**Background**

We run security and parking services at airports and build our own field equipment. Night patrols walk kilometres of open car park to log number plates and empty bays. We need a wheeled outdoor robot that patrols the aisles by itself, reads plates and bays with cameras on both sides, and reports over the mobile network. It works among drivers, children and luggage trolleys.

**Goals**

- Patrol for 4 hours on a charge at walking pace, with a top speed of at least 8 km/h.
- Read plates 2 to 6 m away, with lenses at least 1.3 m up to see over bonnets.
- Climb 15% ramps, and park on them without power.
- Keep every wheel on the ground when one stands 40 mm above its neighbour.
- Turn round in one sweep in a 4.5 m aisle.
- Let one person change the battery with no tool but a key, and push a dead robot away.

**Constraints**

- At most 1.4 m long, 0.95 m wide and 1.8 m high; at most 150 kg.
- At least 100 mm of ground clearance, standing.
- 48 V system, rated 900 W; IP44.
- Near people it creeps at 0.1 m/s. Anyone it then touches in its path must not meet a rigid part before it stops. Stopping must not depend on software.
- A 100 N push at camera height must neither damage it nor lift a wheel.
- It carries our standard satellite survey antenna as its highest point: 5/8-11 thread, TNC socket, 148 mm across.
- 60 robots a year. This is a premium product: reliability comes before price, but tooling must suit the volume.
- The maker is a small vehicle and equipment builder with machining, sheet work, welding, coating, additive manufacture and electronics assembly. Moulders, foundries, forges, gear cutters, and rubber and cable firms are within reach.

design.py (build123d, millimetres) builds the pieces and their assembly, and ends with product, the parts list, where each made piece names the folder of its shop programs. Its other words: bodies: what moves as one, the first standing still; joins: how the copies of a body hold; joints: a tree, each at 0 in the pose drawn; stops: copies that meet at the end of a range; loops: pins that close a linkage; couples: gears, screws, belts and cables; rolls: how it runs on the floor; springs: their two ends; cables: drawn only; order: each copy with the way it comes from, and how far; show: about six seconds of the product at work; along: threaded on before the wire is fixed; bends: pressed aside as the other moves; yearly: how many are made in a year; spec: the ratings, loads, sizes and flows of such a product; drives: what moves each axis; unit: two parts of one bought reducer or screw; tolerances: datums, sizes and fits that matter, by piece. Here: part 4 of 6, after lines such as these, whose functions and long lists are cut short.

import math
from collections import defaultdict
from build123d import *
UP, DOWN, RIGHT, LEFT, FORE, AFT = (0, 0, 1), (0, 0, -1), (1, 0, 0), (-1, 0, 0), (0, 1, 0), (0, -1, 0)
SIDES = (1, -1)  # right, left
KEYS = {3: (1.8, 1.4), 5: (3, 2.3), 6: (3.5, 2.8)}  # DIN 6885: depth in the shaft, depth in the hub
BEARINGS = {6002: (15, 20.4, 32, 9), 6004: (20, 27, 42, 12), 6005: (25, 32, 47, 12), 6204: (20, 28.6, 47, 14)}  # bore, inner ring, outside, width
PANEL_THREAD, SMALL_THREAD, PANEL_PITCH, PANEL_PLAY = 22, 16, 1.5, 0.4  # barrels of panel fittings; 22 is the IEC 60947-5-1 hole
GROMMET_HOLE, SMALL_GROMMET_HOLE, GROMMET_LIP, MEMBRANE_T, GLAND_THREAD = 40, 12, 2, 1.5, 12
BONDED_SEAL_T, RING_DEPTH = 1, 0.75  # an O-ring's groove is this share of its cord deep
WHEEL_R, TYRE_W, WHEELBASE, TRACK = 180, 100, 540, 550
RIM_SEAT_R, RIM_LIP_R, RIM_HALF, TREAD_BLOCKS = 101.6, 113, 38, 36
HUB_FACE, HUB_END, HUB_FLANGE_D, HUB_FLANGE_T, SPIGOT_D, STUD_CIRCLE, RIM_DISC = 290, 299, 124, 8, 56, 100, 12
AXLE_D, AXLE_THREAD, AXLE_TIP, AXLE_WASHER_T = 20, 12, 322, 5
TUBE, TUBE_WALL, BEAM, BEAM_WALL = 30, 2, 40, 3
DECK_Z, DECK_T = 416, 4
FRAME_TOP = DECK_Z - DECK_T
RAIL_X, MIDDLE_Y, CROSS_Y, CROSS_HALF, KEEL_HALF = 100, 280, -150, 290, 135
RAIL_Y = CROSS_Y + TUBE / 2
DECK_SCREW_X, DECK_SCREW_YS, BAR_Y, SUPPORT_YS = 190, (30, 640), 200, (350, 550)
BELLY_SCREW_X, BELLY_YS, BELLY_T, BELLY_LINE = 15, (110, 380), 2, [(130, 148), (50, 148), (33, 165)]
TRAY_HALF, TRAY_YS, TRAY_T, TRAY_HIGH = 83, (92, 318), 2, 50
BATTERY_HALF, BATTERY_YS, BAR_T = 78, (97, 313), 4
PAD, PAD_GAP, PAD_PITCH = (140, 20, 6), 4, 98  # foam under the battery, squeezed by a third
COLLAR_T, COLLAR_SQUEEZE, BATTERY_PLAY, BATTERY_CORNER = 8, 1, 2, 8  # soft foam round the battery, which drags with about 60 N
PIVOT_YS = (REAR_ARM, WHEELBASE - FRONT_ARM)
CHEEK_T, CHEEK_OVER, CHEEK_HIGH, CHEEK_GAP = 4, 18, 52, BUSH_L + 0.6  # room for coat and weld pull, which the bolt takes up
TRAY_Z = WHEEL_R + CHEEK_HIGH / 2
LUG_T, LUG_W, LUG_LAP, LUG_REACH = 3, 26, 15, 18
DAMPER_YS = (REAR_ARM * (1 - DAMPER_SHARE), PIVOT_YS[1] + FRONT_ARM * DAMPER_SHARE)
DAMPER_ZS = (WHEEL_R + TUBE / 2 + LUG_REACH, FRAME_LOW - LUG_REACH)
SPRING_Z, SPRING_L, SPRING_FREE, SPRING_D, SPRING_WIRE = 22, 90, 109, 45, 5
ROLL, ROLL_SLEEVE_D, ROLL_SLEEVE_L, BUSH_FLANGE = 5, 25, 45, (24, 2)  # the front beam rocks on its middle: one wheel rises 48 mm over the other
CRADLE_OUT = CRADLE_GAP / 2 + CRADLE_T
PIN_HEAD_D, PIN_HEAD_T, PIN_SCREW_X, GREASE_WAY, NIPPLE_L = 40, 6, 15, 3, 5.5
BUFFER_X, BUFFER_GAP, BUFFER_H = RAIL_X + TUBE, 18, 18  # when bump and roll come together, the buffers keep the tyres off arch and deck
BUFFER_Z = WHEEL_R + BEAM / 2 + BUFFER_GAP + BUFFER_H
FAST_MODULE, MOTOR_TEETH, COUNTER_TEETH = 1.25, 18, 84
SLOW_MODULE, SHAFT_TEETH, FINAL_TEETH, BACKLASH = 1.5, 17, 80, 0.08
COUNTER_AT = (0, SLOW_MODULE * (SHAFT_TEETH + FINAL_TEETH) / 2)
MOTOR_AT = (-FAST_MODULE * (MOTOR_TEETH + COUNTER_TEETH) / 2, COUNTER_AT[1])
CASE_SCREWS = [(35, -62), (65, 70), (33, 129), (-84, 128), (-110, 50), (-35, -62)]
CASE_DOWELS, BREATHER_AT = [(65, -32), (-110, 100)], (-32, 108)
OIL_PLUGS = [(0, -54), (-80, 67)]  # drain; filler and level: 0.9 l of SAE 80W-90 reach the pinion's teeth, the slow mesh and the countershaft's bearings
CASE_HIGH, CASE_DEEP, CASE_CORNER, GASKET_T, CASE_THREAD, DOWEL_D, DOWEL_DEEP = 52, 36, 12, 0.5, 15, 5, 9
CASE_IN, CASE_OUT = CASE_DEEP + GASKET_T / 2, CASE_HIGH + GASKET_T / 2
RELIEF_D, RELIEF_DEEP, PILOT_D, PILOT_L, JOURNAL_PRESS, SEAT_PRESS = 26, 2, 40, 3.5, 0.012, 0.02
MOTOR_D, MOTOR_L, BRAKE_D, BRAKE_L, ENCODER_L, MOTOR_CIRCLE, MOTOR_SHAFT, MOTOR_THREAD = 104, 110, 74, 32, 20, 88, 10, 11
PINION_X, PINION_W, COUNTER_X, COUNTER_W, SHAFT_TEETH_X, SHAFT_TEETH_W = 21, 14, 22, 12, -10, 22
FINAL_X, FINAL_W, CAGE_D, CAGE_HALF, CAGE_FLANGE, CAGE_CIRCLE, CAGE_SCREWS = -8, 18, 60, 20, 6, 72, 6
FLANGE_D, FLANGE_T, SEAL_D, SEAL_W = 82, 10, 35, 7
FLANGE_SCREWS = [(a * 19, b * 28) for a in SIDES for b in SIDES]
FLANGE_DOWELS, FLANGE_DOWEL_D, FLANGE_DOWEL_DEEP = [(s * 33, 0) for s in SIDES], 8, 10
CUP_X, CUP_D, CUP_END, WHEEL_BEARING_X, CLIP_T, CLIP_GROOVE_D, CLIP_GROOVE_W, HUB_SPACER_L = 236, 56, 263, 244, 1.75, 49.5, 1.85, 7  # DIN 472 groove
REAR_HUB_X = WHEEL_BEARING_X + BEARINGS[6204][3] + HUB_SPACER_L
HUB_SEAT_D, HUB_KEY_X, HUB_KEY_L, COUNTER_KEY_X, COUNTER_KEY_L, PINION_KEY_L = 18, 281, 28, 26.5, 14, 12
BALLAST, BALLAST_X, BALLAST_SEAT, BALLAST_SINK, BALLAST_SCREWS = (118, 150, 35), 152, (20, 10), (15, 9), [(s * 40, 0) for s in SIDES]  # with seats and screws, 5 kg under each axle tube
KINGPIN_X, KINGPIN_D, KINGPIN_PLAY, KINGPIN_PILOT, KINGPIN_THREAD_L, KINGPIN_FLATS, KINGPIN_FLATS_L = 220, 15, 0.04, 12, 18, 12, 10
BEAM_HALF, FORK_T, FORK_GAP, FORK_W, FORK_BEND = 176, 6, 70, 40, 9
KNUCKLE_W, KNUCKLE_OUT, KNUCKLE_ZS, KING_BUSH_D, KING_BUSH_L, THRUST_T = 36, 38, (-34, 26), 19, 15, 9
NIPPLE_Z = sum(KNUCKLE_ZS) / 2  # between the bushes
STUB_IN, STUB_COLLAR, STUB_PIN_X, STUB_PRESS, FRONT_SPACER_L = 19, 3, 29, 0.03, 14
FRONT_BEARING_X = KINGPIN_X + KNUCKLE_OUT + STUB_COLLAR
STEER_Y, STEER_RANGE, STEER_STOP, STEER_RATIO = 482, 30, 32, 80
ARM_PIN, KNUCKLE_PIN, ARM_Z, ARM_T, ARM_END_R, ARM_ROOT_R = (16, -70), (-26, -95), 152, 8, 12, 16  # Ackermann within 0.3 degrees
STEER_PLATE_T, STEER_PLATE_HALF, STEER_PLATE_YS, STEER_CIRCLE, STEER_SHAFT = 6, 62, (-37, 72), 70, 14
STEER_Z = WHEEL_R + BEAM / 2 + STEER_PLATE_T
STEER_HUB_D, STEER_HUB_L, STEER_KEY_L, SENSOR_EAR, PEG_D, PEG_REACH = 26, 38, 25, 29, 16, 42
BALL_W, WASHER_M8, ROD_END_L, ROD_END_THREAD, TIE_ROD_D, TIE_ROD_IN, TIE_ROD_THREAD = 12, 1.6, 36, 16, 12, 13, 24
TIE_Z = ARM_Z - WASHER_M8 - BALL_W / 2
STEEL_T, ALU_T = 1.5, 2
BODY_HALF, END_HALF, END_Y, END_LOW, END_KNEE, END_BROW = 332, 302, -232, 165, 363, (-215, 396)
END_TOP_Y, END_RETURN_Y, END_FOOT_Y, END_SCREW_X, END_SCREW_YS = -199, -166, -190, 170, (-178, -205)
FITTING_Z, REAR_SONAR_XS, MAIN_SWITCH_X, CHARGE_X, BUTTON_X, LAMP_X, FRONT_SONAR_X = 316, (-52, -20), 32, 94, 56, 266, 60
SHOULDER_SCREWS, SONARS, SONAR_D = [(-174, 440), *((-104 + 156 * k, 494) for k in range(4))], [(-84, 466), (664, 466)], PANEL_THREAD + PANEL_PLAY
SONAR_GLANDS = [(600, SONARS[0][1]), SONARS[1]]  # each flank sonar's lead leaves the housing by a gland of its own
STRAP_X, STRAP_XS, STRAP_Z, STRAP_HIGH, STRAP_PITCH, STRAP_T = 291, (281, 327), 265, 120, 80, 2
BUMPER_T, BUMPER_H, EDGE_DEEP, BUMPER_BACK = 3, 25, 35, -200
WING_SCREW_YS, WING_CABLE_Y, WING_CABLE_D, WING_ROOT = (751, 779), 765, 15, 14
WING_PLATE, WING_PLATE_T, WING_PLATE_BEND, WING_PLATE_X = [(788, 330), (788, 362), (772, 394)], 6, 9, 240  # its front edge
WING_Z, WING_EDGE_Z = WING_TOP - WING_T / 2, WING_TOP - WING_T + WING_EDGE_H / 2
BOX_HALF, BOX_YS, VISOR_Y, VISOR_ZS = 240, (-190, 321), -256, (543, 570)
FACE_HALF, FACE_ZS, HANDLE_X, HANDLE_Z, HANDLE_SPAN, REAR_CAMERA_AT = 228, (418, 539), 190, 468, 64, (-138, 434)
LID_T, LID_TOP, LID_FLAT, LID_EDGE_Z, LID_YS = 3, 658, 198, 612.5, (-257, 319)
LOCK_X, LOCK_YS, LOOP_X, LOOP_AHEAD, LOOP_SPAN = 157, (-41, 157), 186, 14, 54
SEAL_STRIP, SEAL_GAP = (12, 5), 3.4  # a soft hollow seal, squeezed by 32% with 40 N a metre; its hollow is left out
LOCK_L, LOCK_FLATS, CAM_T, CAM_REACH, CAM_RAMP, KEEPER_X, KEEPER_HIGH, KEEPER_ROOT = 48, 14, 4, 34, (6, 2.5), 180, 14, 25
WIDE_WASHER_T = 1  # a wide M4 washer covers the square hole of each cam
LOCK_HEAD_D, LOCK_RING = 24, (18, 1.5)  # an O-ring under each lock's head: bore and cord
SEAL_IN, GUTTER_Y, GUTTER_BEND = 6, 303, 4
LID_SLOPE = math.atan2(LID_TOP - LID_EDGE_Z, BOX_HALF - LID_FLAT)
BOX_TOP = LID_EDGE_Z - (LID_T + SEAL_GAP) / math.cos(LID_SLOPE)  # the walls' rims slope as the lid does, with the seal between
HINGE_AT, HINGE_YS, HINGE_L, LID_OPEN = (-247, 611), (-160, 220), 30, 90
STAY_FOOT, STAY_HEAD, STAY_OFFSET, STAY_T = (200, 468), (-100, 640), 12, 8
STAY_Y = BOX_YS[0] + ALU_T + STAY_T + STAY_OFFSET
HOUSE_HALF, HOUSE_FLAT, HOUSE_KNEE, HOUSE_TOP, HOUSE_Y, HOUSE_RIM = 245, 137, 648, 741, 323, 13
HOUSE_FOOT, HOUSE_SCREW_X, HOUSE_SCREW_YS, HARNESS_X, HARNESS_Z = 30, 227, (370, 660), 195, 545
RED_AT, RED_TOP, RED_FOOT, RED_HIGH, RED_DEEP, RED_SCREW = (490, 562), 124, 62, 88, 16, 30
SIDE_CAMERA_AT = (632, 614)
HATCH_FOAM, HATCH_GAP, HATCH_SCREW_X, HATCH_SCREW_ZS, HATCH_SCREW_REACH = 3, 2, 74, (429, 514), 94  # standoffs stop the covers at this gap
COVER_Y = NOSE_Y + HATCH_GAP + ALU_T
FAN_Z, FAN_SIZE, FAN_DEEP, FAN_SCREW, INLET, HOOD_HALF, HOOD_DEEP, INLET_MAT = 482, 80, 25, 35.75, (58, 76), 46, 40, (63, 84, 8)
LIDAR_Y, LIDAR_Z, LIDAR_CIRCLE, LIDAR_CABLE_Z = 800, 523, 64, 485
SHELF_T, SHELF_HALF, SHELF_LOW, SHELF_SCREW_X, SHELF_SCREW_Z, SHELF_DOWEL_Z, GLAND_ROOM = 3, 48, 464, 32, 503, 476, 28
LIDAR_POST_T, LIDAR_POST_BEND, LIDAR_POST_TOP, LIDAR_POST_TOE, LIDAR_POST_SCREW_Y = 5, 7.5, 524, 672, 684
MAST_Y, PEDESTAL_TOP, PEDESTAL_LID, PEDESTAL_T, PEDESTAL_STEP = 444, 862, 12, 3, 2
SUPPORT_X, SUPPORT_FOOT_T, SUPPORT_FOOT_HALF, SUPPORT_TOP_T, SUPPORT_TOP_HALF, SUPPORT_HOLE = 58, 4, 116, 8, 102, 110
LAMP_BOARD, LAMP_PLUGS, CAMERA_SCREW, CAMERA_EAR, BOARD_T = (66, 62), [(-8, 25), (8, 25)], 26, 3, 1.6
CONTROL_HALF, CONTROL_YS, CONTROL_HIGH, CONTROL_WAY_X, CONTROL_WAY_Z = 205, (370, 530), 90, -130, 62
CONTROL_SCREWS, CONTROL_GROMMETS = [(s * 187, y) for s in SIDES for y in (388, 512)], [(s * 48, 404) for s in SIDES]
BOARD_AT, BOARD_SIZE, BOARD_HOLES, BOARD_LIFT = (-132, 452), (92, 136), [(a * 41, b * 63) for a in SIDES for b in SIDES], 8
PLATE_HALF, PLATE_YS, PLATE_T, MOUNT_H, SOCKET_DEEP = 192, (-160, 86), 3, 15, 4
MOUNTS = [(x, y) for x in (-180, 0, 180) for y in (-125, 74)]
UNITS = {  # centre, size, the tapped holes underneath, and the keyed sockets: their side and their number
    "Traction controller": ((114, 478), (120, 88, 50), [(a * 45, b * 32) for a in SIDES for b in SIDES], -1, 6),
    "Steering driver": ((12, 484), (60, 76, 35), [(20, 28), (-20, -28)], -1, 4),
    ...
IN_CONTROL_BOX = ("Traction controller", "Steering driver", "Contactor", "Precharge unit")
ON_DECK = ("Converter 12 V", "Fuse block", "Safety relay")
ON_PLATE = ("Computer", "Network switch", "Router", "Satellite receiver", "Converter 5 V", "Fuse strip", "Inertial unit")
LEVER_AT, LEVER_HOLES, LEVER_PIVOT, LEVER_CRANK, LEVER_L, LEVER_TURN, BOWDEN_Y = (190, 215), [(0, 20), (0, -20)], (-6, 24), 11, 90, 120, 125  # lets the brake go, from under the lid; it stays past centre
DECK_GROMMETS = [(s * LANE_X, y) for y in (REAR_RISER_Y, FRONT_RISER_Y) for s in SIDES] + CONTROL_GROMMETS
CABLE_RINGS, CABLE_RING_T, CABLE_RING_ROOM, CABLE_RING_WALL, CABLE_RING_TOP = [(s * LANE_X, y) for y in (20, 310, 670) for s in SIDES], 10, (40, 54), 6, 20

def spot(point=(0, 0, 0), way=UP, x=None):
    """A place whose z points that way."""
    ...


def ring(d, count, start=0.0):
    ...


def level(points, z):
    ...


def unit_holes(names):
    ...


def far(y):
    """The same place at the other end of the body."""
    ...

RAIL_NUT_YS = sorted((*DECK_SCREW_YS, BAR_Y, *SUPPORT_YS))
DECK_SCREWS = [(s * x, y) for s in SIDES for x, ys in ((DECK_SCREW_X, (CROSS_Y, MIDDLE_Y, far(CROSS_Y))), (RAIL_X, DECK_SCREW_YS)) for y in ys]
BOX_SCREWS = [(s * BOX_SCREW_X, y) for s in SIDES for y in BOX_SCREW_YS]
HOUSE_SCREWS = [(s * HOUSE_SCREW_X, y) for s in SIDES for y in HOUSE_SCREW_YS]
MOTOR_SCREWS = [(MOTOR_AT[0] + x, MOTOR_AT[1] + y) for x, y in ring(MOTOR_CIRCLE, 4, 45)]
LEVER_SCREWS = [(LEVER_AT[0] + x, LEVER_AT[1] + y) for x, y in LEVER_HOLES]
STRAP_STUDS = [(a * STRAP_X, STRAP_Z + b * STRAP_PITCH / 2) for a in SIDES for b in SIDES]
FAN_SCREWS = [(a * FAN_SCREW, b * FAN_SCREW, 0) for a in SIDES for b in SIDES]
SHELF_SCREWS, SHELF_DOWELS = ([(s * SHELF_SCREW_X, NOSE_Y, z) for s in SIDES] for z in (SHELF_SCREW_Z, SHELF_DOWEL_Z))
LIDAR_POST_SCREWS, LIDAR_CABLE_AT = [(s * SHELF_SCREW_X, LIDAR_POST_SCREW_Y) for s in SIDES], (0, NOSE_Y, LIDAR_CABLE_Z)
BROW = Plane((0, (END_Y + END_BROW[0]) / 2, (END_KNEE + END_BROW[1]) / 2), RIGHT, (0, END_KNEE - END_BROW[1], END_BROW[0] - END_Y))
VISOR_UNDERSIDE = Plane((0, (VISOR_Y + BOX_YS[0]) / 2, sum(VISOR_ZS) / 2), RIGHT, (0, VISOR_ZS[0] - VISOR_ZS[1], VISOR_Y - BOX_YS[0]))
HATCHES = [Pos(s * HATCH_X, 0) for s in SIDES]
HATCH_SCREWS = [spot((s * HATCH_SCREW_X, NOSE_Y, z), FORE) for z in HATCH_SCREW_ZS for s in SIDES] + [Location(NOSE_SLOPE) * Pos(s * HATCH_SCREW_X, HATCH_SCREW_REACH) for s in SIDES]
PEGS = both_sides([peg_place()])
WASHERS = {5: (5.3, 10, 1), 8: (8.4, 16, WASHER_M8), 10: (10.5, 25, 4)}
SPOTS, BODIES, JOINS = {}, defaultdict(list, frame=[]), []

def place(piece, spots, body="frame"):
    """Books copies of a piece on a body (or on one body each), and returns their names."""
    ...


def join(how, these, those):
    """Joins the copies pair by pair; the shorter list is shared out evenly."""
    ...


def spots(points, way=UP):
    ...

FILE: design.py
def behind(frames, depth):
    """The far side of a wall of that thickness, for the nut of a fitting or a bolt."""
    return [f * spot((0, 0, -depth), DOWN) for f in frames]


def half(names, k, parts=2):
    return names[k * len(names) // parts : (k + 1) * len(names) // parts]


def put(names, way=None, travel=40):
    """Steps of the order. Without a way, each copy comes along its own z; with -1, against it."""
    steps = defaultdict(list)
    for name in names:
        steps[way if isinstance(way, tuple) else tuple(round(v * (way or 1), 4) + 0 for v in Plane(SPOTS[name]).z_dir)].append(name)
    return [{"put": batch, "from": list(key), "travel": travel} for key, batch in steps.items()]


def put_round(names, travel, then):
    """Steps for copies that come in sideways, and make the last bit of their way along their own z."""
    return [{"put": step["put"], "path": [[v * travel for v in step["from"]], list(then)]} for step in put(names)]


def build(name, first, *steps):
    """A group that is built aside, from its first copies on."""
    return [{"group": name, "steps": [{"put": first}, *(step for batch in steps for step in batch)]}]


def bring(name, way, travel):
    return put(["@" + name], way, travel)


HERE = [Location()]
HANDS, OUT = ("right", "left"), (RIGHT, LEFT)
ENDS, END_WAYS = [Location(), Pos(0, 2 * MIDDLE_Y) * Rot(0, 0, 180)], (AFT, FORE)
REAR_AXIS, FRONT_AXIS = ([spot((0, y, WHEEL_R), way) for way in OUT] for y in (0, WHEELBASE))
AXLES, ROCKER = ["rear axle", "front axle"], "front beam"
WHEELS = [f"{end} {hand} wheel" for end in ("rear", "front") for hand in HANDS]
KNUCKLES, TIES = [f"{hand} knuckle" for hand in HANDS], [f"{hand} tie rod" for hand in HANDS]
DAMPERS = [f"{end} {hand} damper" for end in ("rear", "front") for hand in HANDS]
PISTONS = [d + " rod" for d in DAMPERS]


def on(axes, x, turn=0.0):
    return [a * Pos(0, 0, x) * Rot(0, 0, turn) for a in axes]


def flanks(points, x):
    """Places on both flanks, facing out, with their y upward."""
    return [spot((s * x, y, z), way, (0, s, 0)) for s, way in zip(SIDES, OUT) for y, z in points]


def bearing(number, frames, inner_body, outer_body):
    return place(f"Bearing {number} inner ring", frames, inner_body), place(f"Bearing {number} outer ring", frames, outer_body)


def rings(pair, k):
    return [pair[0][k], pair[1][k]]


# Frame: MIG welded; the bumpers' long seams are stitched. The holes for deck, end panels and wings are then drilled in one jig.
MID_Z = FRAME_TOP - TUBE / 2
rails = place("Rail", [spot((s * RAIL_X, RAIL_Y, MID_Z), FORE, UP) for s in SIDES])
cross_tubes = place("Cross tube", [e * spot((-CROSS_HALF, CROSS_Y, MID_Z), RIGHT, UP) for e in ENDS])
outriggers = place("Outrigger", [spot((s * (RAIL_X + TUBE / 2), MIDDLE_Y, MID_Z), way, UP) for s, way in zip(SIDES, OUT)])
posts = place("Post", spots([(s * RAIL_X, MIDDLE_Y, WHEEL_R + TUBE / 2) for s in SIDES]))
keel = place("Keel", [spot((-KEEL_HALF, MIDDLE_Y, WHEEL_R), RIGHT, DOWN)])
hangers = place("Hanger", [e * spot((s * RAIL_X, CROSS_Y, END_LOW)) for e in ENDS for s in SIDES])
cheeks = place("Pivot cheek", [spot((s * RAIL_X + k * s * (CHEEK_GAP + CHEEK_T) / 2 - CHEEK_T / 2, MIDDLE_Y, WHEEL_R), RIGHT) for k in SIDES for s in SIDES])
LUG_XS = [s * RAIL_X + k * (TUBE + LUG_T) / 2 - LUG_T / 2 for s in SIDES for k in SIDES]
frame_lugs = place("Damper lug", [spot((x, y, DAMPER_ZS[1]), RIGHT, AFT) for y in DAMPER_YS for x in LUG_XS])
tray = place("Battery tray", [Pos(0, sum(TRAY_YS) / 2, TRAY_Z)])
brackets = place("Rear bumper bracket", ENDS[:1]) + place("Front bumper bracket", ENDS[1:])
BUMPERS = [e * Pos(0, 0, END_LOW - BUMPER_H) for e in ENDS]
bumper_rails = place("Bumper rail", BUMPERS[:1]) + place("Front bumper rail", BUMPERS[1:])
contact_edges = place("Contact edge", BUMPERS[:1]) + place("Front contact edge", BUMPERS[1:])
bumper_arms = place("Bumper arm", [spot((s * RAIL_X, far(RAIL_Y + 6), END_LOW - BUMPER_T - TUBE / 2), FORE) for s in SIDES])
BUFFER_SPOTS = spots([(s * BUFFER_X, WHEELBASE, BUFFER_Z) for s in SIDES])
buffer_posts, buffers = place("Buffer post", BUFFER_SPOTS), place("Buffer", BUFFER_SPOTS)
wing_plates = place("Wing plate", HERE) + place("Left wing plate", HERE)
side_grommets = place("Side grommet", flanks([(WING_CABLE_Y, WING_Z)], BODY_HALF - STEEL_T - WING_PLATE_T))
rail_nuts = place("Rivet nut", spots([(s * RAIL_X, y, FRAME_TOP) for s in SIDES for y in RAIL_NUT_YS]))
cross_nuts = place("Rivet nut", spots([(s * DECK_SCREW_X, y, FRAME_TOP) for y in (CROSS_Y, far(CROSS_Y), MIDDLE_Y) for s in SIDES]))
keel_nuts = place("Rivet nut", spots([(s * BELLY_SCREW_X, MIDDLE_Y, WHEEL_R - TUBE / 2) for s in SIDES], DOWN))
belly = place("Belly plate", HERE)
belly_screws = place("Button screw M6x16", spots([(s * BELLY_SCREW_X, MIDDLE_Y, BELLY_LINE[-1][1] - BELLY_T) for s in SIDES], DOWN))
for cross_tube in cross_tubes:
    join("weld", rails, [cross_tube])
for these, those in ((outriggers, rails), (posts, rails), (posts, keel), (hangers, cross_tubes), (cheeks, keel), (frame_lugs[:4], rails), (frame_lugs[4:], rails), (cheeks[2:], tray), (hangers, brackets), (bumper_rails, brackets)):
    join("weld", these, those)
for these, those in ((bumper_arms, brackets[1:]), (bumper_arms, bumper_rails[1:]), (buffer_posts, rails), (wing_plates, cross_tubes[1:])):
    join("weld", these, those)
for these, those in ((rail_nuts, rails), (cross_nuts[:4], cross_tubes), (cross_nuts[4:], outriggers), (keel_nuts, keel)):
    join("crimp", these, those)
join("glue", contact_edges, bumper_rails)
join("press", buffers, buffer_posts)
join("snap", side_grommets, wing_plates)

FRAME_STEPS = build(
    "frame", cross_tubes[:1], put(rails, FORE), put(cross_tubes[1:], FORE), put(outriggers), put(posts + hangers, DOWN),
    build("keel", keel, *(put([c], way, 70) for c, way in zip(cheeks[2:] + cheeks[:2], OUT * 2)), put(tray, UP)), bring("keel", DOWN, 80), put(frame_lugs, DOWN), put(brackets, DOWN),
    put(bumper_arms + buffer_posts, DOWN), put(wing_plates, FORE), *(put([r], way) for r, way in zip(bumper_rails, END_WAYS)),
    put(rail_nuts + cross_nuts + keel_nuts), put(buffers, DOWN), put(side_grommets),
)

# Links and dampers
LINK_BODIES = [a for a in AXLES for _ in SIDES]
links = place("Rear link", [spot((s * RAIL_X, BEAM / 2, WHEEL_R), FORE, UP) for s in SIDES], AXLES[0])
links += place("Front link", [spot((s * RAIL_X, WHEELBASE - CRADLE_OUT, WHEEL_R), AFT, UP) for s in SIDES], AXLES[1])
PIVOTS = [spot((s * RAIL_X, y, WHEEL_R), way) for y in PIVOT_YS for s, way in zip(SIDES, OUT)]
sleeves = place("Link sleeve", PIVOTS, LINK_BODIES)
bush_rubbers, bush_cores = place("Bush rubber", PIVOTS, LINK_BODIES), place("Bush core", PIVOTS)
pivot_bolts = place("Cap screw M10x65", on(PIVOTS, CHEEK_GAP / 2 + CHEEK_T))
pivot_nuts = place("Lock nut M10", behind(PIVOTS, CHEEK_GAP / 2 + CHEEK_T))
link_lugs = place("Damper lug", [spot((x, y, DAMPER_ZS[0]), RIGHT) for y in DAMPER_YS for x in LUG_XS], AXLES)
DAMPER_FEET = [(s * RAIL_X, y, DAMPER_ZS[0]) for y in DAMPER_YS for s in SIDES]
DAMPER_SPOTS = [spot(p, UP, FORE) for p in DAMPER_FEET]
damper_bodies, damper_rods = place("Damper body", DAMPER_SPOTS, DAMPERS), place("Damper rod", DAMPER_SPOTS, PISTONS)
collars, springs = place("Spring collar", DAMPER_SPOTS, PISTONS), place("Rear spring", on(DAMPER_SPOTS[:2], SPRING_Z), DAMPERS[:2])
springs += place("Front spring", on(DAMPER_SPOTS[2:], SPRING_Z), DAMPERS[2:])
LOW_EYES, HIGH_EYES = ([spot((s * RAIL_X, y, z), way) for y in DAMPER_YS for s, way in zip(SIDES, OUT)] for z in DAMPER_ZS)
low_bolts, low_nuts = place("Cap screw M8x50", on(LOW_EYES, TUBE / 2 + LUG_T), LINK_BODIES), place("Lock nut M8", behind(LOW_EYES, TUBE / 2 + LUG_T), LINK_BODIES)
high_bolts, high_nuts = place("Cap screw M8x50", on(HIGH_EYES, TUBE / 2 + LUG_T)), place("Lock nut M8", behind(HIGH_EYES, TUBE / 2 + LUG_T))
join("weld", sleeves + link_lugs[::2] + link_lugs[1::2], links * 3)
join("press", bush_rubbers, sleeves)


def link_welds(k):
    return put([links[k]]) + put([sleeves[k]], travel=45) + put(half(link_lugs, k, 4), UP)


def damper_steps(k):
    name = DAMPERS[k]
    group = build(name, [damper_bodies[k], damper_rods[k]], put([springs[k]], DOWN, 130), [{**put([collars[k]], AFT)[0], "aside": {damper_rods[k]: [0, 0, -3]}}])
    return group + bring(name, UP, 60) + put([low_bolts[k]], travel=60) + put_round([low_nuts[k]], 15, (0, 0, 170))


# Rear drive
GEARBOX = REAR_AXIS[0]
COUNTER, MOTOR = [GEARBOX * Pos(*COUNTER_AT)], [GEARBOX * Pos(*MOTOR_AT)]
COUNTER_TURN = 180 / COUNTER_TEETH  # a gap faces the motor pinion's tooth
FINAL_TURN = (90 + 180 / FINAL_TEETH - ((COUNTER_TURN - 270) % (360 / SHAFT_TEETH)) * SHAFT_TEETH / FINAL_TEETH) % (360 / FINAL_TEETH)
case, cover = place("Gear case", on([GEARBOX], GASKET_T / 2), AXLES[0]), place("Gear cover", on([GEARBOX], -GASKET_T / 2), AXLES[0])
case_gasket = place("Case gasket", on([GEARBOX], -GASKET_T / 2), AXLES[0])
case_dowels = place("Dowel 5x16", [GEARBOX * Pos(*p, -8) for p in CASE_DOWELS], AXLES[0])
case_screws = place("Cap screw M5x65", [GEARBOX * spot((*p, -CASE_OUT), DOWN) for p in CASE_SCREWS], AXLES[0])
breather = place("Breather", [GEARBOX * spot((*BREATHER_AT, -CASE_OUT), DOWN)], AXLES[0])
oil_plugs = place("Oil plug", [GEARBOX * spot((*p, -CASE_OUT), DOWN) for p in OIL_PLUGS], AXLES[0])
flange_dowels = place("Dowel 8x20", [a * Pos(*p, CASE_OUT - FLANGE_DOWEL_DEEP) for a in REAR_AXIS for p in FLANGE_DOWELS], AXLES[0])
stator, brake, encoder = (place(name, on(MOTOR, CASE_OUT), AXLES[0]) for name in ("Motor stator", "Motor brake", "Motor encoder"))
rotor = place("Motor rotor", on(MOTOR, CASE_OUT), "motor")
release_ring = place("Release ring", on(MOTOR, CASE_OUT), "brake release")
motor_screws = place("Cap screw M5x120", [GEARBOX * Pos(*p, CASE_OUT + MOTOR_L) for p in MOTOR_SCREWS], AXLES[0])
pinion = place("Motor pinion", on(MOTOR, PINION_X), "motor")

pinion_key = place("Key 3x3x12", [MOTOR[0] * Pos(MOTOR_SHAFT / 2 - KEYS[3][0], 0, PINION_X + PINION_W / 2)], "motor")
pinion_washer = place("Wide washer M4", behind(on(MOTOR, PINION_X), 0), "motor")
pinion_screw = place("Cap screw M4x8", behind(on(MOTOR, PINION_X), WIDE_WASHER_T), "motor")
countershaft = place("Countershaft", on(COUNTER, 0, COUNTER_TURN), "countershaft")
counter_gear = place("Counter gear", on(COUNTER, COUNTER_X, COUNTER_TURN), "countershaft")
counter_key = place("Key 5x5x14", [SPOTS[counter_gear[0]] * Pos(BEARINGS[6002][0] / 2 - KEYS[5][0], 0, COUNTER_KEY_X - COUNTER_X)], "countershaft")
gear_spacer = place("Gear spacer", on(COUNTER, COUNTER_X + COUNTER_W), "countershaft")
counter_bearings = bearing(6002, on(COUNTER, CASE_IN) + behind(COUNTER, CASE_IN), "countershaft", AXLES[0])
cage = place("Differential cage", on([GEARBOX], 0, FINAL_TURN), "differential")
final_gear = place("Final gear", on([GEARBOX], FINAL_X, FINAL_TURN), "differential")
cage_screws = place("Cap screw M6x20", [SPOTS[cage[0]] * spot((*p, FINAL_X - CAGE_FLANGE), DOWN) for p in ring(CAGE_CIRCLE, CAGE_SCREWS, 30)], "differential")
side_gears = place("Side gear", REAR_AXIS, WHEELS[:2])
cage_bearings = bearing(6005, on(REAR_AXIS, CASE_IN), "differential", AXLES[0])
flanges, axle_tubes = place("Axle flange", on(REAR_AXIS, CASE_OUT), AXLES[0]), place("Axle tube", on(REAR_AXIS, CASE_OUT + FLANGE_T), AXLES[0])
cups, seals = place("Bearing cup", on(REAR_AXIS, CUP_X), AXLES[0]), place("Shaft seal", on(REAR_AXIS, CASE_OUT - PILOT_L), AXLES[0])
BALLAST_TOP = WHEEL_R - BEAM / 2 - BALLAST_SEAT[1]
ballast_seats = place("Ballast seat", [Pos(s * BALLAST_X, 0, BALLAST_TOP) for s in SIDES], AXLES[0])
ballast = place("Ballast", [Pos(s * BALLAST_X, 0, BALLAST_TOP - BALLAST[2]) for s in SIDES], AXLES[0])
ballast_screws = place("Cap screw M8x35", [SPOTS[b] * spot((*p, BALLAST_SINK[1]), DOWN) for b in ballast for p in BALLAST_SCREWS], AXLES[0])
flange_screws = place("Cap screw M6x25", [a * Pos(*p, CASE_OUT + FLANGE_T) for a in REAR_AXIS for p in FLANGE_SCREWS], AXLES[0])
half_shafts = place("Half shaft", REAR_AXIS, WHEELS[:2])
rear_bearings = bearing(6204, on(REAR_AXIS, WHEEL_BEARING_X), WHEELS[:2], AXLES[0])
clips = place("Circlip", on(REAR_AXIS, WHEEL_BEARING_X + BEARINGS[6204][3]), AXLES[0])
hub_spacers = place("Hub spacer", on(REAR_AXIS, REAR_HUB_X - HUB_SPACER_L), WHEELS[:2])
hub_keys = place("Key 6x6x28", [a * Pos(HUB_SEAT_D / 2 - KEYS[6][0], 0, HUB_KEY_X) for a in REAR_AXIS], WHEELS[:2])
for these, those in ((axle_tubes, flanges), (axle_tubes, cups), (links[:2], axle_tubes), (ballast_seats, axle_tubes)):
    join("weld", these, those)
for these, those in ((flange_dowels, case + cover), (seals, flanges), (counter_bearings[0] + counter_gear, countershaft), (cage_bearings[0], cage), (rear_bearings[0], half_shafts)):
    join("press", these, those)
join("snap", clips, cups)

# Hubs and wheels
WHEEL_AXES, NUT_BODIES = REAR_AXIS + FRONT_AXIS, WHEELS[:2] + KNUCKLES
hubs = place("Rear hub", on(REAR_AXIS, HUB_FACE), WHEELS[:2]) + place("Front hub", on(FRONT_AXIS, HUB_FACE), WHEELS[2:])
axle_washers = place("Axle washer", on(WHEEL_AXES, HUB_END), NUT_BODIES)
axle_nuts = place("Lock nut M12", on(WHEEL_AXES, HUB_END + AXLE_WASHER_T), NUT_BODIES)
STUDS = [a * Pos(*p) for a in WHEEL_AXES for p in ring(STUD_CIRCLE, 4, 45)]
studs = place("Wheel stud", behind(on(STUDS, HUB_FACE), HUB_FLANGE_T), WHEELS)
wheel_nuts = place("Wheel nut", on(STUDS, HUB_FACE + RIM_DISC), WHEELS)
tyres, rims, wheel_trims = (place(name, on(WHEEL_AXES, TRACK / 2), WHEELS) for name in ("Tyre", "Rim", "Wheel trim"))
valves = place("Tyre valve", [SPOTS[r] * Rot(0, 0, 45) * spot((RIM_SEAT_R - 3.65, 0, 26), LEFT) for r in rims], WHEELS)


def rear_side(k):
    name, way = f"{HANDS[k]} axle housing", OUT[k]
    housing = build(name, [axle_tubes[k]], put([flanges[k]], -1), put([cups[k]]), put([ballast_seats[k]], DOWN), link_welds(k), put([bush_rubbers[k], bush_cores[k]], travel=45), put([seals[k]], -1))
    wheel_hub = build(f"rear {HANDS[k]} hub", [hubs[k]], put(half(studs, k, 4)))
    return [
        *put(half(flange_dowels, k)), *housing, *bring(name, way, 30), *put(half(flange_screws, k), travel=240), *put([half_shafts[k]], travel=270), *put(rings(rear_bearings, k), travel=85),
        *put([clips[k]], travel=70), *put([hub_spacers[k]], travel=70), *put([hub_keys[k]], FORE), *wheel_hub, *bring(f"rear {HANDS[k]} hub", way, 65),
        *put([axle_washers[k]]), *put([axle_nuts[k]]), *put([ballast[k]], DOWN), *put(half(ballast_screws, k)), *damper_steps(k),
    ]


# The countershaft's bearings are pressed on at the bench, by their inner rings; their outer rings slide into the case.
# The differential comes in off its axis until the final gear is past the near one of them, and then moves over and into mesh.
MESH_TRAVEL, PASS_ASIDE = 24, 8
REAR_STEPS = build(
    "rear axle", case,
    put(rings(cage_bearings, 0), LEFT, 60),
    build("countershaft", countershaft, put(counter_key, FORE), put(counter_gear), put(gear_spacer), *(put(rings(counter_bearings, k)) for k in range(2))), bring("countershaft", LEFT, 60),
    build("differential", cage + side_gears, put(final_gear, travel=70), put(cage_screws), put(rings(cage_bearings, 1))),
    [{"put": ["@differential"], "path": [[-MESH_TRAVEL, 0, 0], [0, 0, -PASS_ASIDE], [-100, 0, 0]]}],
    put(case_dowels, LEFT), put(case_gasket, LEFT, 60), put(cover, LEFT, 60), put(case_screws, travel=70), put(breather + oil_plugs),
    build("motor", stator + rotor + brake + release_ring + encoder, put(pinion_key, FORE), put(pinion, LEFT), put(pinion_washer), put(pinion_screw)),
    bring("motor", RIGHT, 50), put(motor_screws, travel=160), rear_side(0), rear_side(1),
)

# Front axle and steering
KINGPINS = [Pos(s * KINGPIN_X, WHEELBASE, WHEEL_R) * Rot(0, 0, 90 - 90 * s) for s in SIDES]
STEER, FORK_HIGH = Pos(0, STEER_Y), FORK_GAP / 2 + FORK_T
beam = place("Front beam", [spot((-BEAM_HALF, WHEELBASE, WHEEL_R), RIGHT, UP)], ROCKER)
forks = place("Kingpin fork", KINGPINS, ROCKER)
ROLL_AXIS = [spot((0, WHEELBASE, WHEEL_R), way) for way in (FORE, AFT)]
cradle = place("Cradle", [Pos(0, WHEELBASE, WHEEL_R)], AXLES[1])
beam_sleeve, beam_bushes = place("Beam sleeve", ROLL_AXIS[:1], ROCKER), place("Beam bush", on(ROLL_AXIS, ROLL_SLEEVE_L / 2), ROCKER)
beam_pin = place("Beam pin", on(ROLL_AXIS[:1], CRADLE_OUT), AXLES[1])
pin_screws = place("Cap screw M5x12", [SPOTS[beam_pin[0]] * Pos(s * PIN_SCREW_X, 0, PIN_HEAD_T) for s in SIDES], AXLES[1])
nipples = place("Grease nipple", [k * spot((0, KNUCKLE_W / 2, NIPPLE_Z), FORE) for k in KINGPINS] + on(ROLL_AXIS[:1], CRADLE_OUT + PIN_HEAD_T), KNUCKLES + AXLES[1:])
kingpins = place("Kingpin", behind(KINGPINS, FORK_GAP / 2), ROCKER)
kingpin_washers, kingpin_nuts = place("Heavy washer M10", behind(KINGPINS, FORK_HIGH), ROCKER), place("Lock nut M10", behind(KINGPINS, FORK_HIGH + WASHERS[10][2]), ROCKER)
knuckles = place("Knuckle", KINGPINS, KNUCKLES)
upper_bushes, lower_bushes = (place("Kingpin bush", on(KINGPINS, z), KNUCKLES) for z in (KNUCKLE_ZS[1] - KING_BUSH_L, KNUCKLE_ZS[0]))
thrust = place("Thrust bearing", on(KINGPINS, KNUCKLE_ZS[1]), KNUCKLES)
stubs = place("Stub axle", on(FRONT_AXIS, KINGPIN_X + KNUCKLE_OUT), KNUCKLES)
stub_pins = place("Spring pin", [spot((s * (KINGPIN_X + STUB_PIN_X), WHEELBASE - KNUCKLE_W / 2, WHEEL_R), FORE) for s in SIDES], KNUCKLES)
knuckle_arms = place("Knuckle arm", [Pos(KINGPIN_X, WHEELBASE, ARM_Z), spot((-KINGPIN_X, WHEELBASE, ARM_Z + ARM_T), DOWN, LEFT)], KNUCKLES)
inner_bearings, outer_bearings = (bearing(6004, on(FRONT_AXIS, x), KNUCKLES, WHEELS[2:]) for x in (FRONT_BEARING_X, HUB_END - BEARINGS[6004][3]))
bearing_spacers = place("Bearing spacer", on(FRONT_AXIS, FRONT_BEARING_X + BEARINGS[6004][3]), KNUCKLES)
steering_plate = place("Steering plate", on([STEER], STEER_Z - STEER_PLATE_T), ROCKER)
pegs = place("Stop peg", [STEER * Pos(*p, ARM_Z) for p in PEGS], ROCKER)
servo = [place(name, on([STEER], STEER_Z), body)[0] for name, body in (("Steering stator", ROCKER), ("Steering rotor", "steering motor"), ("Steering gearbox", ROCKER), ("Steering output", "steering"))]
servo_screws = place("Cap screw M5x16", [STEER * Pos(*p, STEER_Z + 8) for p in ring(STEER_CIRCLE, 4, 45)], ROCKER)
angle_sensor = place("Angle sensor", on([STEER], STEER_Z - STEER_PLATE_T), ROCKER) + place("Angle ring", on([STEER], STEER_Z - STEER_PLATE_T), "steering")
sensor_screws = place("Cap screw M3x8", [STEER * spot((s * SENSOR_EAR, 0, STEER_Z - STEER_PLATE_T - 3), DOWN) for s in SIDES], ROCKER)
steering_arm, steering_hub = place("Steering arm", on([STEER], ARM_Z), "steering"), place("Steering hub", on([STEER], ARM_Z + ARM_T), "steering")
steering_key = place("Key 5x5x25", [STEER * Pos(STEER_SHAFT / 2 - KEYS[5][0], 0, ARM_Z + ARM_T + 0.5 + STEER_HUB_L / 2)], "steering")
arm_screw = place("Cap screw M6x20", behind(on([STEER], ARM_Z), 0), "steering")
TIE_PINS = [[Vector(s * ARM_PIN[0], STEER_Y + ARM_PIN[1], TIE_Z), Vector(s * (KINGPIN_X + KNUCKLE_PIN[0]), WHEELBASE + KNUCKLE_PIN[1], TIE_Z)] for s in SIDES]
BALLS = [spot(a, UP, (b - a).normalized()) for pins in TIE_PINS for a, b in (pins, pins[::-1])]
BALL_BODIES = ["steering", KNUCKLES[0], "steering", KNUCKLES[1]]
tie_rods = place("Tie rod", [spot((a + b) / 2, tuple((b - a).normalized()), UP) for a, b in TIE_PINS], TIES)
rod_ends, rod_balls = place("Rod end", BALLS, TIES), place("Rod ball", BALLS, BALL_BODIES)
rod_nuts = place("Thin nut M8", [b * spot((ROD_END_L, 0, 0), RIGHT) for b in BALLS], TIES)
ball_washers = place("Washer M8", on(BALLS, BALL_W / 2), BALL_BODIES)
ball_bolts, ball_nuts = place("Cap screw M8x35", behind(BALLS, BALL_W / 2), BALL_BODIES), place("Lock nut M8", on(BALLS, ARM_Z + ARM_T - TIE_Z), BALL_BODIES)
for these, those in ((forks + steering_plate + beam_sleeve, beam), (links[2:], cradle), (pegs, steering_plate), (knuckle_arms, knuckles), (steering_hub, steering_arm)):
    join("weld", these, those)
for these, those in ((beam_bushes, beam_sleeve), (upper_bushes, knuckles), (lower_bushes, knuckles), (stubs, knuckles), (stub_pins, knuckles), (inner_bearings[1], hubs[2:]), (outer_bearings[1], hubs[2:])):
    join("press", these, those)
join("glue", angle_sensor[1:], steering_hub)


def front_side(k):
    hand, way = HANDS[k], OUT[k]
    knuckle = build(KNUCKLES[k], [knuckles[k]], put([knuckle_arms[k]], AFT), put([upper_bushes[k]], UP), put([lower_bushes[k]], DOWN), put([stubs[k]]), put([stub_pins[k]], FORE), put([nipples[k]]))
    wheel_hub = build(f"front {hand} hub", [hubs[2 + k]], put(half(studs, 2 + k, 4)), put(rings(inner_bearings, k), -1), put([bearing_spacers[k]]), put(rings(outer_bearings, k)))
    return [
        *knuckle, *bring(KNUCKLES[k], way, 60), *put([thrust[k]], FORE), *put([kingpins[k]], UP, 110), *put([kingpin_washers[k]]), *put([kingpin_nuts[k]]),
        *wheel_hub, *bring(f"front {hand} hub", way, 70), *put([axle_washers[2 + k]]), *put([axle_nuts[2 + k]]),
    ]


def tie_steps(k):
    ends = (2 * k, 2 * k + 1)
    rod = build(TIES[k], [tie_rods[k]], *(put([rod_nuts[e]], -1) + put([rod_ends[e], rod_balls[e]], tuple(-Plane(BALLS[e]).x_dir)) for e in ends))
    return [*put(half(ball_washers, k), DOWN), *rod, *bring(TIES[k], DOWN, 40), *put(half(ball_bolts, k)), *put(half(ball_nuts, k), travel=18)]


BEAM_STEPS = build(
    ROCKER, beam, put(beam_sleeve, travel=50), *(put([f], way) for f, way in zip(forks, OUT)), put(steering_plate), put(pegs, DOWN, 60), put(beam_bushes),
    build("steering servo", servo, put(steering_key, RIGHT)), bring("steering servo", UP, 70), put(servo_screws),
    put(angle_sensor, DOWN, 50), put(sensor_screws), build("steering arm", steering_arm, put(steering_hub)), bring("steering arm", DOWN, 50), put(arm_screw), front_side(0), front_side(1),
)
FRONT_STEPS = build(
    "front axle", cradle, link_welds(2), link_welds(3), put(bush_rubbers[2:] + bush_cores[2:], travel=45), BEAM_STEPS, bring(ROCKER, UP, 90),
    put(beam_pin, travel=70), put(pin_screws + nipples[2:]), tie_steps(0), tie_steps(1), damper_steps(2), damper_steps(3),
)


def fitting(piece, frames, wall, thread=SMALL_THREAD, body="frame"):
    """Panel fittings with their nuts."""
    return place(piece, frames, body), place(f"Panel nut M{thread}", behind(frames, wall), body)


def fit(*fittings):
    return put([n for f in fittings for n in f[0]], travel=60) + put([n for f in fittings for n in f[1]], travel=35)


def clinched(frames, sheets):
    nuts = place("Clinch nut M5", frames)
    join("press", nuts, sheets)
    return nuts


def face_at(x, end=0):
    return ENDS[end] * spot((x, END_Y, FITTING_Z), AFT)


def brow_at(x, end=0):
    return ENDS[end] * Location(BROW) * Pos(x, 0)


# End panels
end_panels = place("Rear panel", ENDS[:1]) + place("Front panel", ENDS[1:])
END_TOPS = [e * spot((s * END_SCREW_X, END_SCREW_YS[0], DECK_Z)) for e in ENDS for s in SIDES]
END_FEET = [e * spot((s * END_SCREW_X, END_SCREW_YS[1], END_LOW - BUMPER_T), DOWN) for e in ENDS for s in SIDES]
end_top_nuts, end_foot_nuts = clinched(behind(END_TOPS, DECK_T + STEEL_T), end_panels), clinched(behind(END_FEET, BUMPER_T + STEEL_T), end_panels)
end_top_screws, end_foot_screws = place("Button screw M5x10", END_TOPS), place("Button screw M5x10", END_FEET)
rear_fittings = [
    fitting("Stop button", [brow_at(0)], STEEL_T, PANEL_THREAD),
    fitting("Push button", [brow_at(s * BUTTON_X) for s in SIDES], STEEL_T),
    fitting("Corner lamp", [brow_at(s * LAMP_X) for s in SIDES], STEEL_T),
    fitting("Rear sonar", [face_at(x) for x in REAR_SONAR_XS], STEEL_T, PANEL_THREAD),
    fitting("Main switch", [face_at(MAIN_SWITCH_X)], STEEL_T, PANEL_THREAD),
    fitting("Charge socket", [face_at(CHARGE_X)], STEEL_T, PANEL_THREAD),
]
front_lamps = fitting("Corner lamp", [brow_at(s * LAMP_X, 1) for s in SIDES], STEEL_T)
front_sonars = fitting("Sonar", [face_at(s * FRONT_SONAR_X, 1) for s in SIDES], STEEL_T, PANEL_THREAD)
end_studs = place("Clinch stud M5x12", [e * spot((x, END_Y, z), FORE) for e in ENDS for x, z in STRAP_STUDS])
LONG_BARRELS, SHORT_BARRELS = ([name for k in kinds for name in rear_fittings[k][0]] for kinds in ((0, 4), (5,)))
boots = [name for piece, barrels in (("Long boot", LONG_BARRELS), ("Short boot", SHORT_BARRELS)) for name in place(piece, behind([SPOTS[b] for b in barrels], STEEL_T + 4))]
join("press", end_studs, end_panels)
join("press", boots, LONG_BARRELS + SHORT_BARRELS)
END_STEPS = [
    *build("rear panel", end_panels[:1], put(end_top_nuts[:2] + end_foot_nuts[:2], travel=15), put(half(end_studs, 0), -1), fit(*rear_fittings), put(boots)), *bring("rear panel", AFT, 90),
    *build("front panel", end_panels[1:], put(end_top_nuts[2:] + end_foot_nuts[2:], travel=15), put(half(end_studs, 1), -1), fit(front_lamps, front_sonars)), *bring("front panel", FORE, 90),
    *put(end_foot_screws), *(step for e, way in zip(contact_edges, END_WAYS) for step in put([e], way)),
]

# Deck and what stands on it
deck = place("Deck", [Pos(0, 0, FRAME_TOP)])
deck_screws = place("Button screw M6x16", spots(level(DECK_SCREWS, DECK_Z)))
deck_nuts = clinched(spots(level(CONTROL_SCREWS, FRAME_TOP), DOWN), deck)
deck_grommets = place("Deck grommet", spots(level(DECK_GROMMETS, FRAME_TOP))) + place("Small grommet", [Pos(LEVER_AT[0], BOWDEN_Y, FRAME_TOP)])
cable_rings = place("Cable ring", spots([(x, y + CABLE_RING_T / 2, FRAME_TOP) for x, y in CABLE_RINGS], AFT))
ring_screws = place("Tapping screw 3.5x16", spots(level(CABLE_RINGS, DECK_Z)))
mounts = place("Rubber mount", spots(level(MOUNTS, DECK_Z)))
lever = place("Lever base", [Pos(*LEVER_AT, DECK_Z)]) + place("Release lever", [Pos(*LEVER_AT, DECK_Z)], "release lever")
lever_screws = place("Button screw M4x10", spots(level(LEVER_SCREWS, FRAME_TOP), DOWN))
under_deck_screws = place("Button screw M4x10", spots(level(MOUNTS + unit_holes(ON_DECK), FRAME_TOP), DOWN))
PLATE_Z = DECK_Z + MOUNT_H


def units(names, z):
    return [place(name, [Pos(*UNITS[name][0], z)])[0] for name in names]


converters, drives, computers = units(ON_DECK, DECK_Z), units(IN_CONTROL_BOX, DECK_Z + ALU_T), units(ON_PLATE, PLATE_Z + PLATE_T)
plate = place("Electronics plate", [Pos(0, 0, PLATE_Z)])
computer_screws = place("Button screw M4x10", spots(level(unit_holes(ON_PLATE), PLATE_Z), DOWN))
plate_screws = place("Button screw M4x8", spots(level(MOUNTS, PLATE_Z + PLATE_T)))
control_box = place("Control box", [Pos(0, 0, DECK_Z)])
control_screws = place("Button screw M5x10", spots(level(CONTROL_SCREWS, DECK_Z + ALU_T)))
drive_screws = place("Button screw M4x12", spots(level(unit_holes(IN_CONTROL_BOX), FRAME_TOP), DOWN))
BOARD_SPOTS = [Pos(BOARD_AT[0] + x, BOARD_AT[1] + y, DECK_Z) for x, y in BOARD_HOLES]
board_posts, board_screws = place("Standoff M3x8", BOARD_SPOTS), place("Button screw M3x6", on(BOARD_SPOTS, BOARD_LIFT + BOARD_T))
board = place("Controller board", [Pos(*BOARD_AT, DECK_Z + BOARD_LIFT)])
box_grommets = place("Wall grommet", [spot((CONTROL_WAY_X, CONTROL_YS[1], DECK_Z + CONTROL_WAY_Z), AFT)])
battery = place("Battery", [Pos(0, sum(BATTERY_YS) / 2, TRAY_Z + TRAY_T + PAD_GAP)])
battery_pads = place("Battery pad", [Pos(0, sum(BATTERY_YS) / 2 + k * PAD_PITCH, TRAY_Z + TRAY_T) for k in (-1, 0, 1)])
battery_bar = place("Battery bar", [Pos(0, BAR_Y, DECK_Z)])
thumb_screws = place("Thumb screw", spots([(s * RAIL_X, BAR_Y, DECK_Z + BAR_T) for s in SIDES]))
support_feet = place("Support foot", [Pos(0, y, DECK_Z) for y in SUPPORT_YS])
support_legs = place("Support leg", [Pos(s * SUPPORT_X, y, DECK_Z + SUPPORT_FOOT_T) for y in SUPPORT_YS for s in SIDES])
support_top = place("Support top", [Pos(0, MAST_Y, HOUSE_TOP - ALU_T - SUPPORT_TOP_T)])
support_screws = place("Cap screw M6x20", spots([(s * RAIL_X, y, DECK_Z + SUPPORT_FOOT_T) for y in SUPPORT_YS for s in SIDES]))
join("press", board_posts, control_box)
battery_collar = place("Battery collar", [Pos(0, 0, FRAME_TOP - COLLAR_T)])
join("glue", battery_collar, deck + rails)
join("glue", battery_pads, tray)
join("snap", deck_grommets, deck)
join("snap", box_grommets, control_box)
join("weld", support_legs, support_feet)
join("weld", support_legs, support_top)
DECK_STEPS = [
    *build(
        "deck", deck, put(deck_nuts), put(deck_grommets), put(mounts + converters), put(under_deck_screws), put(cable_rings + battery_collar, DOWN), put(ring_screws),
        build("control box", control_box, put(board_posts, DOWN), put(box_grommets, travel=15), put(board, UP, 100), put(board_screws, UP, 100)), bring("control box", UP, 40),
        put(control_screws, UP, 100), put(drives, UP, 100), put(drive_screws),
    ),
    *bring("deck", UP, 100), *put(deck_screws + end_top_screws), *put(lever), *put(lever_screws),
    *build("mast support", support_top, put(support_legs, DOWN), put(support_feet, DOWN)), *bring("mast support", UP, 100), *put(support_screws),
    *build("electronics", plate, put(computers), put(computer_screws)), *bring("electronics", UP, 60), *put(plate_screws, UP, 70),
    *put(battery_pads, UP, 240), *put(battery, UP, 240), *put(battery_bar, UP, 50), *put(thumb_screws),
]


# Front housing: TIG welded
housing, housing_rim, bulkhead, nose = (place(name, HERE) for name in ("Housing", "Housing rim", "Bulkhead", "Nose"))
HOUSE_SPOTS = spots(level(HOUSE_SCREWS, FRAME_TOP), DOWN)
housing_nuts, housing_screws = clinched(behind(HOUSE_SPOTS, DECK_T + ALU_T), housing), place("Button screw M5x10", HOUSE_SPOTS)
warning_lamps = fitting("Warning lamp", flanks([RED_AT], HOUSE_HALF), ALU_T)
side_cameras = fitting("Side camera", flanks([SIDE_CAMERA_AT], HOUSE_HALF), ALU_T)
red_lenses = place("Red lens", flanks([RED_AT], HOUSE_HALF))
lens_screws = place("Tapping screw 2.9x9.5", behind(flanks([(RED_AT[0] + s * RED_SCREW, RED_AT[1] + RED_SCREW) for s in SIDES], HOUSE_HALF), ALU_T))
housing_standoffs = place("Standoff M5x35", flanks(SHOULDER_SCREWS[-1:], HOUSE_HALF - ALU_T))
hatch_gaskets, nose_covers = place("Hatch gasket", HATCHES), place("Nose cover", HATCHES)
HATCH_SPOTS = [hatch * screw for hatch in HATCHES for screw in HATCH_SCREWS]

hatch_stops, hatch_screws = place("Standoff M5x4", on(HATCH_SPOTS, -ALU_T)), place("Button screw M5x10", on(HATCH_SPOTS, HATCH_GAP + ALU_T))
HOOD_SPOTS = [hatch * spot((0, COVER_Y, FAN_Z), FORE, LEFT) for hatch in HATCHES]
fans, hoods, inlet_mats = place("Fan", behind(HOOD_SPOTS, ALU_T)), place("Filter hood", HOOD_SPOTS), place("Inlet mat", HOOD_SPOTS)
FAN_SPOTS = [hood * Pos(*p) for hood in HOOD_SPOTS for p in FAN_SCREWS]
fan_screws, fan_nuts = place("Cap screw M4x75", on(FAN_SPOTS, HOOD_DEEP)), place("Lock nut M4", behind(FAN_SPOTS, ALU_T + FAN_DEEP))
lidar_post, shelf = place("Lidar post", HERE), place("Lidar shelf", HERE)
POST_SPOTS, SHELF_SPOTS = spots(level(LIDAR_POST_SCREWS, FRAME_TOP), DOWN), spots(SHELF_SCREWS, FORE)
post_nuts, post_screws = clinched(behind(POST_SPOTS, DECK_T + LIDAR_POST_T), lidar_post), place("Button screw M5x12", POST_SPOTS)
shelf_nuts, shelf_screws = clinched(behind(SHELF_SPOTS, ALU_T + LIDAR_POST_T), lidar_post), place("Button screw M5x16", on(SHELF_SPOTS, SHELF_T))
shelf_dowels = place("Grooved pin", on(spots(SHELF_DOWELS, FORE), -ALU_T - LIDAR_POST_T))
lidar = place("Lidar", [Pos(0, LIDAR_Y, LIDAR_Z)])
lidar_screws = place("Button screw M4x10", spots([(x, LIDAR_Y + y, LIDAR_Z - SHELF_T) for x, y in ring(LIDAR_CIRCLE, 3, 90)], DOWN))
bulkhead_grommets = place("Wall grommet", spots([(s * HARNESS_X, HOUSE_Y + ALU_T, HARNESS_Z) for s in SIDES], FORE))
join("weld", housing_rim + nose + bulkhead, housing)
join("weld", lidar_post, nose)
lidar_gland = fitting("Cable gland", [spot(LIDAR_CABLE_AT, FORE)], ALU_T, GLAND_THREAD)
glands = fitting("Cable gland", behind(flanks(SONAR_GLANDS, HOUSE_HALF), ALU_T), ALU_T, GLAND_THREAD)
gutter, gutter_gasket = place("Gutter", HERE), place("Gutter gasket", HERE)
join("weld", gutter, bulkhead)
join("glue", gutter_gasket, gutter)
join("snap", bulkhead_grommets, bulkhead)
join("glue", hatch_gaskets, nose)
join("press", hatch_stops, nose)
join("press", shelf_dowels, lidar_post)
join("press", housing_standoffs, housing)
NOSE_STEPS = build("nose", nose, put(hatch_stops, -1), build("lidar post", lidar_post, put(post_nuts + shelf_nuts, travel=15)), bring("lidar post", AFT, 60))


def cover_steps(k):
    name = f"{HANDS[k]} nose cover"
    group = build(name, [nose_covers[k]], put([fans[k]]), put([hoods[k], inlet_mats[k]]), put(half(fan_screws, k), travel=85), put(half(fan_nuts, k), travel=15))
    return group + bring(name, FORE, 80) + put(half(hatch_screws, k))


HOUSING_STEPS = [
    *build(
        "front housing", housing, put_round(housing_nuts, 15, (0, -400, 0)), put(housing_standoffs, -1, 45), put(bulkhead, AFT), put(housing_rim, AFT), NOSE_STEPS, bring("nose", FORE, 100),
        put(gutter, AFT), put(shelf_dowels), put(bulkhead_grommets, AFT), put(gutter_gasket, AFT), put(hatch_gaskets, FORE), fit(warning_lamps, side_cameras, glands, lidar_gland), put(red_lenses), put(lens_screws),
    ),
    *bring("front housing", UP, 340), *put(housing_screws + post_screws),
    *build("lidar", shelf, put(lidar, UP), put(lidar_screws)), *bring("lidar", FORE, 60), *put(shelf_screws, travel=110), *cover_steps(0), *cover_steps(1),
]

# Compartment and lid: TIG welded
LOCKS = ["rear lock", "front lock"]
box_sides = place("Right compartment side", HERE) + place("Left compartment side", HERE)
box_back, rear_face = place("Compartment back", HERE), place("Rear face", HERE)
BOX_SPOTS = spots(level(BOX_SCREWS, FRAME_TOP), DOWN)
box_nuts, box_screws = clinched(behind(BOX_SPOTS, DECK_T + ALU_T), box_sides), place("Button screw M5x10", BOX_SPOTS)
standoffs = place("Standoff M5x40", flanks(SHOULDER_SCREWS[:-1], BOX_HALF - ALU_T))
keepers = place("Keeper", [Pos(0, y) for y in LOCK_YS])
outlet_mat = place("Outlet mat", behind([Location(VISOR_UNDERSIDE)], ALU_T))
FACE_Y = BOX_YS[0] - ALU_T
handles = place("Handle", [spot((s * HANDLE_X, FACE_Y, HANDLE_Z), AFT, UP) for s in SIDES])
handle_screws = place("Button screw M5x12", behind([SPOTS[h] * Pos(s * HANDLE_SPAN / 2, 0) for h in handles for s in SIDES], 2 * ALU_T))
rear_camera = fitting("Rear camera", [spot((REAR_CAMERA_AT[0], FACE_Y, REAR_CAMERA_AT[1]), AFT)], 2 * ALU_T)
lid, visor = place("Lid", HERE, "lid"), place("Lid visor", HERE, "lid")
lid_gaskets = place("Lid gasket", [Pos(s * BOX_HALF, 0, BOX_TOP) * Rot(0, s * math.degrees(LID_SLOPE), 0) * Pos(-s * (SEAL_IN + SEAL_STRIP[0] / 2), 0) for s in SIDES])
HINGES = [Pos(HINGE_AT[0], y, HINGE_AT[1]) for y in HINGE_YS]
hinge_pins = place("Hinge pin", HINGES[:1]) + place("Front hinge pin", HINGES[1:])
hinge_sockets = place("Hinge socket", HINGES[:1], "lid") + place("Front hinge socket", HINGES[1:], "lid")
LOCK_SPOTS = [Pos(LOCK_X, y, LID_TOP) for y in LOCK_YS]
barrels, barrel_nuts = fitting("Lock barrel", LOCK_SPOTS, LID_T, body="lid")
plugs, cams = place("Lock plug", LOCK_SPOTS, LOCKS), place("Lock cam", LOCK_SPOTS, LOCKS)
cam_washers = place("Wide washer M4", behind(LOCK_SPOTS, LOCK_L + CAM_T), LOCKS)
cam_screws = place("Cap screw M4x8", behind(LOCK_SPOTS, LOCK_L + CAM_T + WIDE_WASHER_T), LOCKS)
lock_rings = place("Lock O-ring", on(LOCK_SPOTS, RING_DEPTH * LOCK_RING[1] / 2), "lid")
LOOP_SPOTS = [spot((LOOP_X, y + LOOP_AHEAD, LID_TOP), UP, FORE) for y in LOCK_YS]
LOOP_FEET = [loop * Pos(s * LOOP_SPAN / 2, 0) for loop in LOOP_SPOTS for s in SIDES]
loops, loop_seals = place("Lid loop", on(LOOP_SPOTS, BONDED_SEAL_T), "lid"), place("Bonded seal M5", LOOP_FEET, "lid")
loop_screws = place("Button screw M5x12", behind(LOOP_FEET, LID_T), "lid")
STAY_ENDS = [(x, STAY_Y, z) for x, z in (STAY_FOOT, STAY_HEAD)]
STAY_WAY = (Vector(STAY_ENDS[1]) - Vector(STAY_ENDS[0])).normalized()
STUD_SPOTS = [spot((x, y - STAY_OFFSET, z), FORE, LEFT) for x, y, z in STAY_ENDS]
stay_lug, lid_rib = place("Stay lug", on(STUD_SPOTS[:1], -STAY_T)), place("Lid rib", on(STUD_SPOTS[1:], -STAY_T), "lid")
ball_studs = place("Ball stud", STUD_SPOTS, ["frame", "lid"])
STAY = [spot(STAY_ENDS[0], tuple(STAY_WAY), Vector(FORE).cross(STAY_WAY))]
stay = place("Stay tube", STAY, "stay") + place("Stay rod", STAY, "stay rod")
for these, those in ((box_sides, box_back), (visor + hinge_sockets + lid_rib, lid), (hinge_pins, box_sides[1:]), (keepers, box_sides[:1]), (stay_lug, box_back + box_sides[:1])):
    join("weld", these, those)
join("press", standoffs, box_sides)
join("glue", lid_gaskets, box_sides)
join("glue", outlet_mat, box_back)
BOX_STEPS = [
    *build(
        "compartment", box_back, *(put([s], way, 50) for s, way in zip(box_sides, OUT)), put(stay_lug), put(keepers, LEFT, 70), build("lid", lid, put(visor, AFT), put(lid_rib, DOWN)), bring("lid", UP, 100),
        put(hinge_pins + hinge_sockets, LEFT), put(box_nuts, travel=15), put(standoffs, -1, 45), put(lid_gaskets, FORE, 590), put_round(outlet_mat, 15, (0, 600, 0)), put(rear_face, AFT, 80), put(handles, travel=80), put(handle_screws), fit(rear_camera),
        put(loop_seals), put(loops), put(loop_screws), put(lock_rings), put(barrels + plugs, UP, 70), put(barrel_nuts, travel=65), put(cams, DOWN), put(cam_washers), put(cam_screws), put(stay + ball_studs, FORE),
    ),
    *bring("compartment", AFT, 620), *put(box_screws),
]

# Side panels, wings and shoulders
side_panels = place("Right side panel", HERE) + place("Left side panel", HERE)
lips = [place(name, HERE) + place("Left " + name.lower(), HERE) for name in ("Rear arch lip", "Front arch lip")]
straps = place("Corner strap", [spot((s * STRAP_X, y, STRAP_Z), way, out) for s, out in zip(SIDES, OUT) for y, way in ((END_Y + STEEL_T, FORE), (far(END_Y + STEEL_T), AFT))])
STRAP_SPOTS = [SPOTS[strap] * Pos(0, s * STRAP_PITCH / 2, STRAP_T) for strap in straps for s in SIDES]
strap_washers, strap_nuts = place("Washer M5", STRAP_SPOTS), place("Lock nut M5", on(STRAP_SPOTS, WASHERS[5][2]))
wings = place("Right wing", HERE) + place("Left wing", HERE)
